Subject: wing nut clamp for KF50 vacuum joints

We build and service pumping carts for laboratories. Each cart has a dozen or so KF50 joints, and we need our own wing nut clamp to hold the flange pairs together. We expect to use 50,000 a year.

The flanges follow ISO 2861. Their rims are 75 mm across and their backs slope at 15°. Seated on the centering ring, a pair measures 9.8 mm over the backs at the rim. Thin pairs come down to 9.5 mm, and a pair on a fresh O-ring starts at 11.4 mm. Pressing the O-ring home takes about 1.6 kN. The hubs behind the flanges are up to 57 mm across.

The pipes are fixed at both ends, so the clamp must go on and come off from the side, by hand, without being taken apart. A light hand gives 1 N m, and that must seat the flanges. A strong hand gives 2 N m, and that must not damage anything. The pumps shake, and the clamp must not work loose.

When shut, it has to stay within 130 x 105 mm across the pipe and 35 mm along it, including whatever turns. Some joints hang on light gauges, so keep it under 200 g.

The carts stand indoors in dry rooms and are wiped with alcohol. Joints run from -20 to 150 °C. The lines pump down to 1e-8 mbar and are purged at up to 0.5 bar above atmosphere.

A maker of small metal fittings will produce it. They can take on one new major tool for this job, and they assemble at a bench with no hand fitting of individual clamps.

---

## What the joint asks for

The clamp is a wedge. Pulled inward over the 15° backs, it squeezes the flanges together until they seat on the centering ring. The squeeze must beat the O-ring's 1.6 kN plus the purge. Taken over the whole rim, the purge adds 0.05 MPa x 4,418 mm² = 0.22 kN, so the need is 1.8 kN.

I choose an M6 thread. With a nut factor of 0.2, 1 N m gives 1 / (0.2 x 0.006) = 0.83 kN in the bolt and 2 N m gives 1.67 kN. The first figure must seat the flanges and the second sets the strength.

## Going on from the side

| Option | At the brief's limits | Result |
|---|---|---|
| Two loose halves, a wing nut on each side | Bolts 52.5 mm out with 15 mm of wing beyond: 135 mm long | Over 130 mm, and it comes apart |
| Three linked segments | Middle and end segments differ | Needs a second major tool |
| Two hinged halves, one wing nut | 49.2 + 52.5 + 15 = 116.7 mm long | Chosen |

The two halves are the same casting, the second turned over. Each has two knuckles, one flush with a side face and one just beyond the middle plane, so the copies mesh on one rivet. The knuckles keep at least 0.4 mm between faces when shut. The hinge sits 44 mm from the pipe's axis and opens to about 128°. The open half stands clear of the rims from about 90°.

A loose bolt would have to come out every time. Instead, an eye bolt swings on a second rivet in one fork and drops into the slot of the other.

## The groove

The groove is 9.8 mm wide at the 75 mm rim, with 15° flanks. Its root is at 79 mm diameter and its lips at 60 mm, so only the flanks touch.

Near the hinge the halves barely move radially, so full flanks there would catch the loose flanges. The flanks therefore bear over the middle 100° only. Beyond that, each ramps back by 1.1 mm. That is 2.2 mm in all, against the 1.6 mm by which a loose pair is wider.

For thin pairs, about 4 mm stays open between the forks when the ring is round. Each half can turn in another 1.15°, which moves its crown 44 x 0.020 = 0.88 mm. A 9.5 mm pair needs 0.3 / (2 tan 15°) = 0.56 mm. The 0.32 mm left must cover hinge play, flexing and the casting's tolerance; 0.1 mm on the groove's width alone takes 0.19 mm. That budget has still to be worked out.

## Bolt length and room for the wings

A loose pair holds the flanks 1.6 / (2 tan 15°) = 3.0 mm outward. At the ends of the bearing arc a half lifts 44 sin 40° = 28 mm per radian, so the halves stand about 12° open together. At the bolt, 96.5 mm from the hinge, that is 20 mm.

The nut seats 26 mm from the eye's centre, so it must first pass the fork at about 46 mm. A 56 mm bolt still leaves about 9 mm of thread in the nut. The thread runs down to 20 mm from the eye, because the nut reaches about 22 mm when the forks meet.

The bolt stands 52.5 mm from the pipe's axis. There the wings pass the ring by 3.6 mm. If the bolt leans inward, the slot's root stops its shank with about 1 mm left at the wings.

## Strength at 2 N m

- **Hinge:** it carries 1.67 x 52.5 / 44 = 2.0 kN. Each half's inner knuckle takes about 1.5 kN of that and its outer one 0.5 kN, so the rivet's shear peaks at 1.0 kN / 12.6 mm² = 80 MPa. Bending governs: 500 N x 5.1 mm / 6.28 mm³ = 406 MPa with the loads at mid-knuckle, under a yield of about 460 MPa.
- **Eye:** left open, one side would carry all the load in bending: 1,670 N x 5.25 mm / 14.6 mm³ = 600 MPa. The tight curve raises that about 1.6 times at the inside, past the 640 MPa yield of class 8.8. The eye is welded shut so that both sides carry. A closed ring sees 0.32 of the moment, so about 0.32 x 600 x 1.6 = 310 MPa in the wire. The weld itself needs a pull test.
- **Bolt's rivet:** the eye loads it midway between prongs 6.9 mm apart. A 4 mm rivet like the hinge's would see 835 N x 3.45 mm / 6.28 mm³ = 460 MPa at the skin, about the yield of cold-worked stainless. This one is therefore 5 mm thick, which gives 835 N x 3.45 mm / 12.3 mm³ = 234 MPa.
- **Nut seat:** about 26 mm² of the boss bears beside the slot, at 64 MPa.

## Materials and processes

The two castings weigh about 140 g. In steel, at 2.9 times the density, they would weigh 400 g. A plastic ring would creep under the standing load at 150 °C. Aluminium it is, and 100,000 halves a year justify a die.

| Piece | Count | Material | Process | What it asks of the shape |
|---|---|---|---|---|
| Clamp half | 2 | Aluminium A380 | Die cast with one slide, drilled and countersunk in a jig, tumbled | 1.5° draft, rounded edges |
| Eye bolt | 1 | Bolt steel 23MnB4 | Thread rolled on 5.3 mm wire, eye curled, welded, tempered, nickel plated | Thread clear of the bends |
| Eye weld | 1 | Mild steel filler | Laid in the eye's gap | 2.5 mm gap at the wire's end |
| Rivet | 1 | Stainless steel 304 | Bought, tail rolled over | 4.2 mm holes, 0.1 mm end play |
| Bolt rivet | 1 | Stainless steel 304 | Bought, tail rolled over | 5.2 mm holes and eye, 0.1 mm end play |
| Wing nut | 1 | Mild steel, nickel plated | Bought | High, slim wings |

The die parts in the ring's middle plane. The groove is an undercut to that opening, so a slide forms it, and the same slide carries blades for the fork slot and the knuckle gap. The slot therefore narrows from 7.3 mm at the fork's face to 6.5 mm at its back, which still passes the 6 mm thread.

The rivet holes are drilled. Cored with 1.5° draft, a hole would widen by about 0.3 mm through one prong, more than the rivet's whole 0.2 mm of play. The nut gets a 12 x 12 mm land without draft, so that it seats square.

**Bought parts:** semi-tubular rivets 4 x 22 and 5 x 22 with oval heads, an M6 wing nut with a 30 mm span, and welding wire.

## Order of assembly

1. Curl, weld, temper and plate the bolt.
2. Turn one casting over and mesh the knuckles.
3. Push the hinge rivet through and roll its tail.
4. Lay the bolt's eye in one fork, then fit and roll the 5 mm rivet.
5. Run the wing nut on.

## Check against the brief

| Target | Verdict |
|---|---|
| 50,000 a year, one major tool | Met: one die for both halves |
| Bench assembly, no hand fitting | Not yet shown: holes are drilled in a jig, but the rivets' 0.1 mm of play needs a matching tolerance on the 20 mm cast width |
| On and off from the side, by hand, in one piece | Met: opens to 128°, with the rims clear from about 90°. A nut spun too far still comes off, see below |
| Pairs from 9.5 to 11.4 mm | Loose pairs met: the nut engages about 9 mm. Thin pairs not yet shown: 0.88 mm of take-up for 0.56 mm, before play, flexing and tolerance |
| Hubs up to 57 mm | Met: 1.5 mm clear all round, 0.6 mm at the crown with the forks touching |
| 1 N m seats the flanges | To be tested. Each half is pressed in with 0.83 x 96.5 / 44 = 1.83 kN. With friction of 0.15, two straight wedges would give 2 x 1.83 / (2 tan 23.5°) = 4.2 kN. For the curved halves I estimate about 2.5 kN, against 1.8 kN |
| 2 N m without damage | Not met: the casting reaches yield at two spots, see below |
| Stays tight on shaking pumps | To be tested. The thread's lead angle is 3.4°, and friction of only 0.1 holds 5.7° |
| 130 x 105 x 35 mm | Met: 116.7 x 92.5 x 30 mm, with the wings turned to their widest |
| Under 200 g | Met: 177 g |
| -20 to 150 °C, 1e-8 mbar, 0.5 bar purge | To be tested on a joint, including the bolt force left after long heat, since A380 creeps at 150 °C too; the clamp itself stays in air |

Weak spots, of which I accept only the last:

- At 2 N m I estimate that the casting reaches yield at the lip's corner where the bearing arc ends and at the edge of the inner knuckle's hole. Before release it must be made stronger at both spots. How much metal each needs has still to be worked out: a thicker knuckle must clear the other half through the whole swing, and a heavier lip must leave the flanges and hubs their room. The model still shows the weaker casting. The clamp is for fingers only; a tool would bend it.
- The nut needs about 20 turns between passing the fork and seating. Nothing stops it from being spun off the bolt's end. The tip must get a stop, such as an upset last thread, and the bolt about 3 mm more length so that the nut still passes the fork on a loose pair.
- The nickel is thin, about 5 µm, because the thread has no room for more. It suits dry rooms only. Wiping with alcohol harms neither it nor the bare aluminium and stainless steel.

design.py (build123d, millimetres) builds the pieces and their assembly, and ends with product, the parts list, where each made piece names the folder of its shop programs. Its other words: bodies: what moves as one, the first standing still; joins: how the copies of a body hold; joints: a tree, each at 0 in the pose drawn; after: joints that move first; holds_by: the pair that keeps a setting, or hand, or load; stops: copies that meet at the end of a range; order: each copy with the way it comes from, and how far; show: about six seconds of the product at work; stands: false if it is held, hung or bolted down; mounted: what a wall, door or bench holds; set: formed after fitting; comes_out: pulls right out; part_of: the larger machine; yearly: how many are made in a year; spec: the ratings, loads, sizes and flows of such a product.

FILE: design.py
"""NW50 (KF50) wing nut clamp: two like castings, two rivets, a welded eye bolt and a wing nut."""
from math import asin, cos, degrees, hypot, radians, sin, tan

from build123d import *


# Groove for two KF50 flanges on their centering ring, ISO 2861
FLANGE_R = 37.5
GROOVE_W = 9.8  # at the flanges' rim
FLANK = 15
ROOT_R = 39.5
BORE_R = 30
ROOT_FILLET = 2  # ends outside the flanges' rim
LIP_FILLET = 0.8
RELIEF = 1.1  # the flanks stand back toward both ends of the arc
BEARING_ARC = 100
RAMP = 5  # slope from the relief up to the bearing flank
RUN_OUT = 3  # the groove leaves the arc on a tangent, for the slide's draft

# Clamp half
RING_R = 45.5  # leaves a back 6 thick behind the groove
WIDTH = 20
DRAFT = 1.5
CORNER = 1  # of the outline
EDGE = 0.6  # round the side faces
FORK_GAP = 4  # between the forks, with the ring round: take-up for thin flanges
FORK_TIP = 60
FORK_BACK = 17
FORK_BLEND = 5  # into the ring
BOLT_X, BOLT_Y = -52.5, 9
SLOT_W = 6.5  # at the fork's back
SLOT_MOUTH, SLOT_KNEE = Vector(-42, FORK_GAP / 2), Vector(-43.5, 11.5)  # the slot's root passes the bolt's eye
SLOT_STOP = Vector(-47.5, 15.5)  # and stops the shank before the wings reach the ring
SLOT_FILLET = 0.8
OVERRUN = 15  # of the slots, past the casting
SEAT_L, SEAT_W = 12, 12  # land without draft for the nut
HINGE_X = 44
KNUCKLE_R = 5.2
KNUCKLE_T = WIDTH / 4
KNUCKLE_CORNER = 3
KNUCKLE_PLAY = 0.25
KNUCKLE_BLEND = 20  # angle at which the knuckles' backs run into the ring
HINGE_END = 8  # angle at which the ring ends beside the knuckles
LIP_REACH, LIP_CUT = 2.5, 3  # one lip passes the centre line, and its corner is cut off
HOLE_D, LEAD_IN_D = 4.2, 4.7  # countersunk on the side where the rivets enter
BOLT_HOLE_D, BOLT_LEAD_IN_D = 5.2, 5.7  # in the forks, for the thicker rivet
STEP_R, STEP_ARC, STEP_DEPTH = 41.5, 132, 0.4  # the outer rim stands back from the side faces
PANEL_R, PANEL_ARC, PANEL_DEPTH = 32.5, 64, 0.2
EJECTOR_AT, EJECTOR_D, EJECTOR_DEPTH = (-39, 12), 4.5, 0.15
SEAM_R = 0.3  # bead across the fork's face, at the slot's root
GATE_W, GATE_T = 12, 1.8  # land at the crown where the gate is trimmed

# Semi-tubular rivet 4 x 22
RIVET_D = 4
RIVET_GRIP = WIDTH + 0.1  # leaves the hinge free
HEAD_D, HEAD_H, HEAD_RIM, HEAD_FILLET = 7, 1.2, 0.3, 0.2
HOLLOW_D, HOLLOW_DEPTH = 2.8, 1.3
ROLL_D = 5.6
BOLT_RIVET = 5, 8.5, 3.5, 6.7  # the bolt's own, 5 x 22: shank, head, hollow and roll

# Eye bolt, ISO metric M6 rolled on wire of the pitch diameter
THREAD_D, PITCH = 6, 1
WIRE_D = 5.3
BOLT_L = 56  # from the eye's centre to the tip
THREAD_L = 36
TIP_CHAMFER = 0.6
EYE_R = 5.25  # on the wire's centre line, also at the neck; leaves 5.2 for the rivet
NECK_BEND = 60  # centres the eye on the shank
NECK_Y = 2 * EYE_R * sin(radians(NECK_BEND))
EYE_BEND = 280  # the bender leaves the wire's end 2.5 short of the neck and a weld fills the gap
BEAD_D, BEAD_LAP = 5, 15  # the weld laps so many degrees over the end's chamfer

# Wing nut M6, cold-forged
BOSS_D, BOSS_TOP_D, BOSS_H, BOSS_CROWN = 11.5, 10, 11, 0.6
THREAD_LEAD_D = 6.5  # countersink in the seat
SPAN, WING_H, WING_T = 30, 23.5, 3.8
WING_FOOT, WING_ARC_R = 1, 28
WING_GAP, WING_GAP_TOP = 6.6, 9.2  # between the wings, at their feet and their tops
WING_CORNER, WING_EDGE, WING_ROOT = 1.5, 1, 0.7
WING_RIM, DISH_DEPTH, DISH_SLOPE, DISH_CORNER = 1.6, 0.5, 60, 1.3

# Travel
HINGE_STOPS = -2.3, 127.8  # from the ring round: the forks meet, the knuckles' backs meet the other ring's end
SWING_STOPS = -44.2, 195.3  # the shank meets the slot's root, at the fork's face and at its back
NUT_SEATED = BOLT_Y + FORK_BACK

OPEN = 118.5
SWING = 23
SWING_CLEAR = 45  # further out, for the other fork to pass
NUT_AT = 27.5  # from the eye's centre to the nut's seat
NUT_TURN = -15
MID_Z = HEAD_H + RIVET_GRIP - WIDTH / 2


def polar(r, angle):
    return Vector(r * cos(radians(angle)), r * sin(radians(angle)))


def flank_z(r):
    """Half the groove's width at radius r."""
    return GROOVE_W / 2 + (FLANGE_R - r) * tan(radians(FLANK))


def end_relief():
    """The wider groove at one end of the arc, with its ramps up to the bearing flanks."""
    lip, root = [(r, -flank_z(r) - RELIEF) for r in (BORE_R, ROOT_R + 1)]
    ramp = Plane(Rot(Z=90 - BEARING_ARC / 2) * Pos(FLANGE_R, 0, -GROOVE_W / 2) * Rot(Y=-FLANK) * Rot(X=RAMP))
    with BuildPart() as relief:
        with BuildSketch(Plane.XZ.rotated((0, 0, RUN_OUT))) as section:
            Polygon((BORE_R - 1, -WIDTH / 2), (BORE_R - 0.2, -WIDTH / 2), lip, root, (ROOT_R + 1, 0), (BORE_R - 1, 0), align=None)
            fillet(section.vertices().sort_by_distance(lip)[0], LIP_FILLET)
        revolve(axis=Axis.Z, revolution_arc=90 - BEARING_ARC / 2)
        extrude(section.sketch, 2 * KNUCKLE_R)
        split(bisect_by=ramp)
        mirror(about=Plane.XY)
    return relief.part


def groove_plan(r=ROOT_R, run=3 * KNUCKLE_R):
    """The root's arc and its two straight run-outs."""
    with BuildSketch() as plan:
        with BuildLine():
            root = CenterArc((0, 0), r, RUN_OUT, 180 - 2 * RUN_OUT)
            Polyline(root @ 1, root @ 1 + (root % 1) * run, root @ 0 - (root % 0) * run, root @ 0)
        make_face()
    return plan.sketch


def groove():
    """The room that the two flanges take."""
    mouth, back = flank_z(BORE_R), flank_z(RING_R)
    with BuildPart() as room:
        with BuildSketch(Plane.XZ) as section:
            Polygon((BORE_R, -mouth), (RING_R, -back), (RING_R, back), (BORE_R, mouth), align=None)
            with Locations((BORE_R, 0)):
                Rectangle(3, WIDTH, align=(Align.MAX, Align.CENTER))
            fillet(section.vertices().group_by(Axis.X)[1].sort_by(Axis.Y)[1:3], LIP_FILLET)
        revolve(axis=Axis.Z, revolution_arc=180)
        with Locations(Rot(), Rot(Y=180)):
            add(end_relief())
        extrude(groove_plan(), WIDTH, both=True, mode=Mode.INTERSECT)
        root = room.edges().filter_by(lambda e: hypot(e.center().X, e.center().Y) > ROOT_R - 0.1 and abs(e.center().Z) > 1)
        fillet(root, ROOT_FILLET)
    return room.part


def blade(width, at):
    """A slab about the XY plane, width thick at y = at, that thickens toward the groove's mouth."""
    side = [(y, width / 2 + (at - y) * tan(radians(DRAFT))) for y in (-BORE_R, BORE_R)]
    with BuildPart() as slab:
        with BuildSketch(Plane.YZ):
            Polygon(*[(y, -z) for y, z in side], *side[::-1], align=None)
        extrude(amount=2 * RING_R, both=True)
    return slab.part


def fork_slot():
    """The room between the prongs."""
    front, back = SLOT_MOUTH - polar(OVERRUN, 90 + RUN_OUT), SLOT_STOP + polar(OVERRUN / 3, 90 + RUN_OUT)
    with BuildPart() as slot:
        with BuildSketch() as plan:
            Polygon(front, SLOT_MOUTH, SLOT_KNEE, SLOT_STOP, back, (-FORK_TIP - OVERRUN, back.Y), (-FORK_TIP - OVERRUN - 2, front.Y), align=None)
            fillet(plan.vertices().sort_by_distance(SLOT_KNEE)[0], EYE_R)
            fillet(plan.vertices().sort_by_distance(SLOT_STOP)[0], CORNER)
            fillet(plan.vertices().sort_by_distance(SLOT_MOUTH)[0], EYE_R)
        extrude(amount=WIDTH / 2, both=True)
        add(blade(SLOT_W, FORK_BACK), mode=Mode.INTERSECT)
        root = slot.edges().filter_by_position(Axis.X, SLOT_STOP.X - 1, 0).filter_by(Axis.Z, reverse=True)
        fillet(root, SLOT_FILLET)
    return slot.part


def ring_end(lean):
    """What lies beyond the ring's end beside the knuckles; lean is the way that the ring's back leaves that end."""
    corner = polar(RING_R, HINGE_END)
    back, far = corner + polar(OVERRUN, 90 + lean), HINGE_X + KNUCKLE_R + OVERRUN
    with BuildSketch() as plan:
        Polygon(corner, corner - polar(RING_R / 2, DRAFT), (RING_R / 2, -OVERRUN), (far + 2, -OVERRUN), (far, back.Y), back, align=None)
        fillet(plan.vertices().sort_by_distance(corner)[0], CORNER)
    return plan.sketch


def knuckle_gap():
    """The room between the knuckles, where the other half's inner knuckle turns."""
    with BuildPart() as gap:
        extrude(ring_end(-DRAFT), WIDTH / 2, both=True)
        add(Pos(Z=KNUCKLE_T / 2) * blade(KNUCKLE_T + KNUCKLE_PLAY, polar(RING_R, HINGE_END).Y), mode=Mode.INTERSECT)
    return gap.part


def half_casting():
    """About the pipe's axis: the arc on +Y, the knuckles on +X, the fork on -X."""
    fork_root = polar(RING_R, 180 - degrees(asin(FORK_BACK / RING_R)))
    fork_lip = polar(BORE_R, 180 - degrees(asin(FORK_GAP / 2 / BORE_R)))
    with BuildPart() as half:
        with BuildSketch() as plan:
            with BuildLine():
                lip = FilletPolyline((BORE_R, 0), (BORE_R, -LIP_REACH), (BORE_R + LIP_CUT, -KNUCKLE_R), (HINGE_X, -KNUCKLE_R), radius=CORNER)
                nose = CenterArc((HINGE_X, 0), KNUCKLE_R, -90, 90)
                back = TangentArc(nose @ 1, polar(RING_R, KNUCKLE_BLEND), tangent=nose % 1)
                ThreePointArc(back @ 1, (0, RING_R), fork_root)
                Polyline(fork_root, (-FORK_TIP, FORK_BACK), (-FORK_TIP, FORK_GAP / 2), fork_lip)
                ThreePointArc(fork_lip, (0, BORE_R), lip @ 0)
            make_face()
            blend = plan.vertices().sort_by_distance(fork_root)[0]
            fillet(plan.vertices().filter_by(lambda v: v.Y > FORK_GAP / 4 and v != blend), CORNER)
            fillet(plan.vertices().sort_by_distance(fork_root)[0], FORK_BLEND)
        extrude(amount=WIDTH / 2, taper=DRAFT)
        fillet(half.faces().sort_by(Axis.Z)[-1].edges(), EDGE)
        with BuildSketch(Plane(SLOT_MOUTH + (2 * SEAM_R, SEAM_R / 2)).rotated((-DRAFT, 0, 0))):
            Circle(SEAM_R)
        extrude(amount=WIDTH / 2 - EDGE)
        mirror(about=Plane.XY)
        with Locations((0, RING_R)):
            Box(GATE_W, 2, GATE_T, align=(Align.CENTER, Align.MAX, Align.CENTER))
        add(groove(), mode=Mode.SUBTRACT)

        # Knuckles and fork
        add(knuckle_gap(), mode=Mode.SUBTRACT)
        extrude(Pos(Z=-WIDTH / 2) * ring_end(HINGE_END), KNUCKLE_T + KNUCKLE_PLAY, taper=DRAFT, mode=Mode.SUBTRACT)
        fillet(half.edges().sort_by_distance((ROOT_R, -KNUCKLE_R, -KNUCKLE_T / 2))[0], KNUCKLE_CORNER)
        fillet(half.edges().sort_by_distance((HINGE_X + KNUCKLE_R, -KNUCKLE_R, -KNUCKLE_T))[0], EDGE)
        with Locations((BOLT_X, FORK_BACK)):
            Box(SEAT_L, 2, SEAT_W, align=(Align.CENTER, Align.MAX, Align.CENTER))
        add(fork_slot(), mode=Mode.SUBTRACT)

        # Each side has a stepped rim and a sunk panel; one has an ejector pad
        step = [(STEP_R - STEP_DEPTH, WIDTH / 2 + STEP_DEPTH), (STEP_R + STEP_DEPTH, WIDTH / 2 - STEP_DEPTH),
                (RING_R + 1, WIDTH / 2 - STEP_DEPTH), (RING_R + 1, WIDTH / 2 + STEP_DEPTH)]
        with BuildSketch(Plane.XZ.rotated((0, 0, 90 - STEP_ARC / 2))):
            Polygon(*step, align=None)
            mirror(about=Plane.XZ)
        revolve(axis=Axis.Z, revolution_arc=STEP_ARC, mode=Mode.SUBTRACT)
        with BuildSketch(Plane.XZ.rotated((0, 0, 90 - PANEL_ARC / 2))):
            with Locations((PANEL_R, WIDTH / 2), (PANEL_R, -WIDTH / 2)):
                Rectangle(RING_R - PANEL_R, 2 * PANEL_DEPTH, align=(Align.MIN, Align.CENTER))
        revolve(axis=Axis.Z, revolution_arc=PANEL_ARC, mode=Mode.SUBTRACT)
        with Locations((*EJECTOR_AT, -WIDTH / 2)):
            Cylinder(EJECTOR_D / 2, 2 * EJECTOR_DEPTH, mode=Mode.SUBTRACT)
    return half.part


def make_clamp_half():
    with BuildPart() as half:
        add(half_casting())
        with Locations((HINGE_X, 0, WIDTH / 2)):
            CounterSinkHole(HOLE_D / 2, LEAD_IN_D / 2, counter_sink_angle=90)
        with Locations((BOLT_X, BOLT_Y, WIDTH / 2)):
            CounterSinkHole(BOLT_HOLE_D / 2, BOLT_LEAD_IN_D / 2, counter_sink_angle=90)
    return half.part


def make_rivet(d=RIVET_D, head_d=HEAD_D, hollow_d=HOLLOW_D, roll_d=ROLL_D):
    """As set: the head under z = 0, the hollow tail rolled over at the top."""
    floor = RIVET_GRIP - HOLLOW_DEPTH
    with BuildPart() as rivet:
        with BuildSketch(Plane.XZ) as section:
            with BuildLine():
                dome = TangentArc((0, -HEAD_H), (head_d / 2, -HEAD_RIM), tangent=(1, 0))
                shank = Polyline(dome @ 1, (head_d / 2, 0), (d / 2, 0), (d / 2, RIVET_GRIP), (roll_d / 2, RIVET_GRIP))
                roll = TangentArc(shank @ 1, (hollow_d / 2, RIVET_GRIP), tangent=(0, 1))
                Polyline(roll @ 1, (hollow_d / 2, floor), (0, floor), dome @ 0)
            make_face()
            fillet(section.vertices().sort_by_distance((d / 2, 0))[0], HEAD_FILLET)
        revolve(axis=Axis.Z)
    return rivet.part


def make_bolt_rivet():
    """Thicker than the hinge's, because the eye bends it between the prongs."""
    return make_rivet(*BOLT_RIVET)


def make_eye_bolt():
    """The eye about Z, the shank along +Y."""
    tip = Plane.XZ.offset(-BOLT_L)
    with BuildPart() as bolt:
        with BuildLine():
            shank = Line((0, BOLT_L), (0, NECK_Y))
            neck = JernArc(shank @ 1, shank % 1, EYE_R, -NECK_BEND)
            eye = JernArc(neck @ 1, neck % 1, EYE_R, EYE_BEND)
        with BuildSketch(tip):
            Circle(WIRE_D / 2)
        sweep()
        with BuildSketch(tip):
            Circle(THREAD_D / 2)
        extrude(amount=THREAD_L)
        chamfer([bolt.faces().sort_by_distance(end)[0].edge() for end in (shank @ 0, eye @ 1)], TIP_CHAMFER)
    return bolt.part


def make_eye_weld():
    """The bead that closes the wire's end on the neck, so that both sides of the eye carry."""
    with BuildPart() as bead:
        with BuildSketch(Plane.XZ.rotated((0, 0, 180 - NECK_BEND + EYE_BEND - BEAD_LAP))):
            with Locations((EYE_R, 0)):
                Circle(BEAD_D / 2)
        revolve(axis=Axis.Z, revolution_arc=360 - EYE_BEND)
        add(make_eye_bolt(), mode=Mode.SUBTRACT)
    return bead.part


def make_wing_nut():
    """The seat on y = 0, the boss along +Y, the wings in the XY plane."""
    with BuildPart() as nut:
        with BuildSketch() as wing:
            with BuildLine():
                edge = RadiusArc((WING_GAP / 2, WING_FOOT), (SPAN / 2, WING_H), -WING_ARC_R)
                Polyline(edge @ 1, (WING_GAP_TOP / 2, WING_H), edge @ 0)
            make_face()
            fillet(wing.vertices(), WING_CORNER)
        extrude(amount=WING_T / 2, taper=DRAFT)
        fillet(nut.faces().sort_by(Axis.Z)[-1].edges(), WING_EDGE)
        mirror(about=Plane.XY, mode=Mode.REPLACE)
        with BuildSketch(Plane.XY.offset(-WING_T / 2)) as dish:
            offset(wing.sketch, -WING_RIM)
            fillet(dish.vertices(), DISH_CORNER)
        extrude(amount=DISH_DEPTH, taper=DISH_SLOPE, mode=Mode.SUBTRACT)
        rim, floor = nut.faces().filter_by(Plane.XY).sort_by(Axis.Z)[:2]
        fillet(rim.inner_wires()[0].edges() + floor.edges(), WING_EDGE)
        mirror(about=Plane.XY)
        mirror(about=Plane.YZ)
        with BuildSketch() as boss:
            Polygon((0, 0), (BOSS_D / 2, 0), (BOSS_TOP_D / 2, BOSS_H - BOSS_CROWN), (0, BOSS_H), align=None)
            fillet(boss.vertices().sort_by(Axis.X)[2:], EDGE / 2)
        revolve(axis=Axis.Y)
        hub = nut.faces().filter_by(lambda f: f.bounding_box().max.Z > WING_T)
        wings = (nut.faces() - hub).edges()
        fillet([e for e in hub.edges().sort_by(Axis.Z) if e in wings], WING_ROOT)
        with Locations(Plane.XZ):
            CounterSinkHole(THREAD_D / 2, THREAD_LEAD_D / 2, counter_sink_angle=90)
    return nut.part


slot_half = Pos(Z=MID_Z)
hinge = slot_half * Pos(X=HINGE_X)
opened = hinge * Rot(Z=OPEN) * Pos(X=-HINGE_X)
pivot = opened * Pos(BOLT_X, -BOLT_Y) * Rot(Z=SWING)
seat = pivot * Pos(Y=NUT_AT) * Rot(Y=NUT_TURN)
under = Pos(Z=HEAD_H - MID_Z)
along_bolt = pivot.y_axis.direction
out_of_gap = (pivot * Rot(Z=180 - NECK_BEND + EYE_BEND)).x_axis.direction
open_range = [end - OPEN for end in HINGE_STOPS]
swing_range = [end - SWING for end in SWING_STOPS]
nut_range = [360 * (NUT_AT - end) / PITCH for end in (BOLT_L, NUT_SEATED)]

if __name__ == "__main__":
    clamp_half, rivet = make_clamp_half(), make_rivet()
    assembly = Compound(children=[
        slot_half * clamp_half,  # Clamp half-1
        opened * Rot(X=180) * clamp_half,  # Clamp half-2
        hinge * under * rivet,  # Rivet-1
        pivot * under * make_bolt_rivet(),  # Bolt rivet-1
        pivot * make_eye_bolt(),  # Eye bolt-1
        pivot * make_eye_weld(),  # Eye weld-1
        seat * make_wing_nut(),  # Wing nut-1
    ])

product = {
    "name": "NW50 KF wing nut clamp",
    "yearly": 50000,
    "pieces": {
        "Clamp half": {"folder": "clamp_half", "material": "aluminium A380", "finish": "aluminium"},
        "Rivet": {"bought": "semi-tubular rivet 4 x 22, oval head, stainless A2", "material": "stainless steel 304", "finish": "stainless steel",
                  "grams": 2.3, "set": True},
        "Bolt rivet": {"bought": "semi-tubular rivet 5 x 22, oval head, stainless A2", "material": "stainless steel 304", "finish": "stainless steel",
                       "grams": 3.5, "set": True},
        "Eye bolt": {"folder": "eye_bolt", "material": "bolt steel 23MnB4", "finish": "nickel",
                     "threads": [{"male": True, "d": THREAD_D, "pitch": PITCH, "from": [0, BOLT_L, 0], "to": [0, BOLT_L - THREAD_L, 0]}]},
        # Filler metal, laid in the eye's gap against a copper backing, then tempered and plated with the bolt
        "Eye weld": {"bought": "MAG welding wire ER80S-D2", "material": "mild steel", "finish": "nickel", "grams": 0.5},
        "Wing nut": {"bought": "wing nut M6, cold-forged, high wings, span 30, steel, nickel plated", "material": "mild steel", "finish": "nickel", "grams": 14,
                     "threads": [{"male": False, "d": THREAD_D, "pitch": PITCH, "from": [0, 0, 0], "to": [0, BOSS_H - BOSS_CROWN, 0]}]},
    },
    "bodies": {"slot half": ["Clamp half-1", "Rivet-1"], "bolt half": ["Clamp half-2", "Bolt rivet-1"], "bolt": ["Eye bolt-1", "Eye weld-1"], "nut": ["Wing nut-1"]},
    # The rivets are rolled over with 0.1 of end play: captive, but free to turn in their holes
    "joins": [["Rivet-1", "Clamp half-1", "stake"], ["Bolt rivet-1", "Clamp half-2", "stake"], ["Eye weld-1", "Eye bolt-1", "weld"]],
    "joints": [
        # Hinge and bolt swing freely by hand; on flanges the tightened nut holds both
        {"name": "open", "type": "hinge", "on": "slot half", "moves": "bolt half", "at": hinge.position, "axis": [0, 0, 1],
         "range": open_range, "after": {"swing": SWING_CLEAR}, "holds_by": "hand"},
        {"name": "swing", "type": "hinge", "on": "bolt half", "moves": "bolt", "at": pivot.position, "axis": [0, 0, 1],
         "range": swing_range, "holds_by": "hand"},
        # The range ends with the ring round, as on flanges; with the bolt swung out the nut runs on 6 turns to the thread's end
        {"name": "tighten", "type": "screw", "on": "bolt", "moves": "nut", "at": seat.position, "axis": -along_bolt, "pitch": PITCH,
         "range": nut_range, "after": {"open": -OPEN, "swing": -SWING}, "comes_out": True},
    ],
    "stops": [
        {"joint": "open", "at": open_range[0], "between": ["Clamp half-2", "Clamp half-1"]},
        {"joint": "open", "at": open_range[1], "between": ["Clamp half-2", "Clamp half-1"]},
        {"joint": "swing", "at": swing_range[0], "between": ["Eye bolt-1", "Clamp half-2"]},
        {"joint": "swing", "at": swing_range[1], "between": ["Eye bolt-1", "Clamp half-2"]},
        {"joint": "tighten", "at": nut_range[1], "between": ["Wing nut-1", "Clamp half-1"]},
    ],
    "order": [
        {"group": "swing bolt", "steps": [{"put": ["Eye bolt-1"]}, {"put": ["Eye weld-1"], "from": out_of_gap, "travel": 10}]},
        {"put": ["Clamp half-1"]},
        {"put": ["Clamp half-2"], "from": [1, 0, 0], "travel": 20},
        {"put": ["Rivet-1"], "from": [0, 0, -1], "travel": 25},
        {"put": ["@swing bolt"], "from": along_bolt, "travel": 25},
        {"put": ["Bolt rivet-1"], "from": [0, 0, -1], "travel": 25},
        {"put": ["Wing nut-1"], "from": along_bolt, "travel": 30},
    ],
    "stands": False,
    "part_of": "KF50 vacuum line",
    "mounted": ["Clamp half-1"],  # both halves hang on the flanges, which are sold apart
    "show": [
        {"move": {"swing": SWING_CLEAR, "tighten": -3 * 360}, "seconds": 1.2},
        {"move": {"open": -OPEN}, "seconds": 2},
        {"move": {"swing": -SWING}, "seconds": 1},
        {"move": {"tighten": nut_range[1]}, "seconds": 2.5},
    ],
    "spec": {
        # The two halves make one KF50 groove when shut
        "mates": [["Clamp half-1", "KF50 clamp", slot_half.position, [0, 0, 1]], ["Clamp half-2", "KF50 clamp", opened.position, [0, 0, 1]]],
        "mbar": 1e-8,  # of the joint; the clamp itself stays in air
        "range_c": [-20, 150],
        "celsius": [-20, 150],
        "grams": 177,
        "loads": [{"joint": "tighten", "newton_metres": 2}],
    },
}
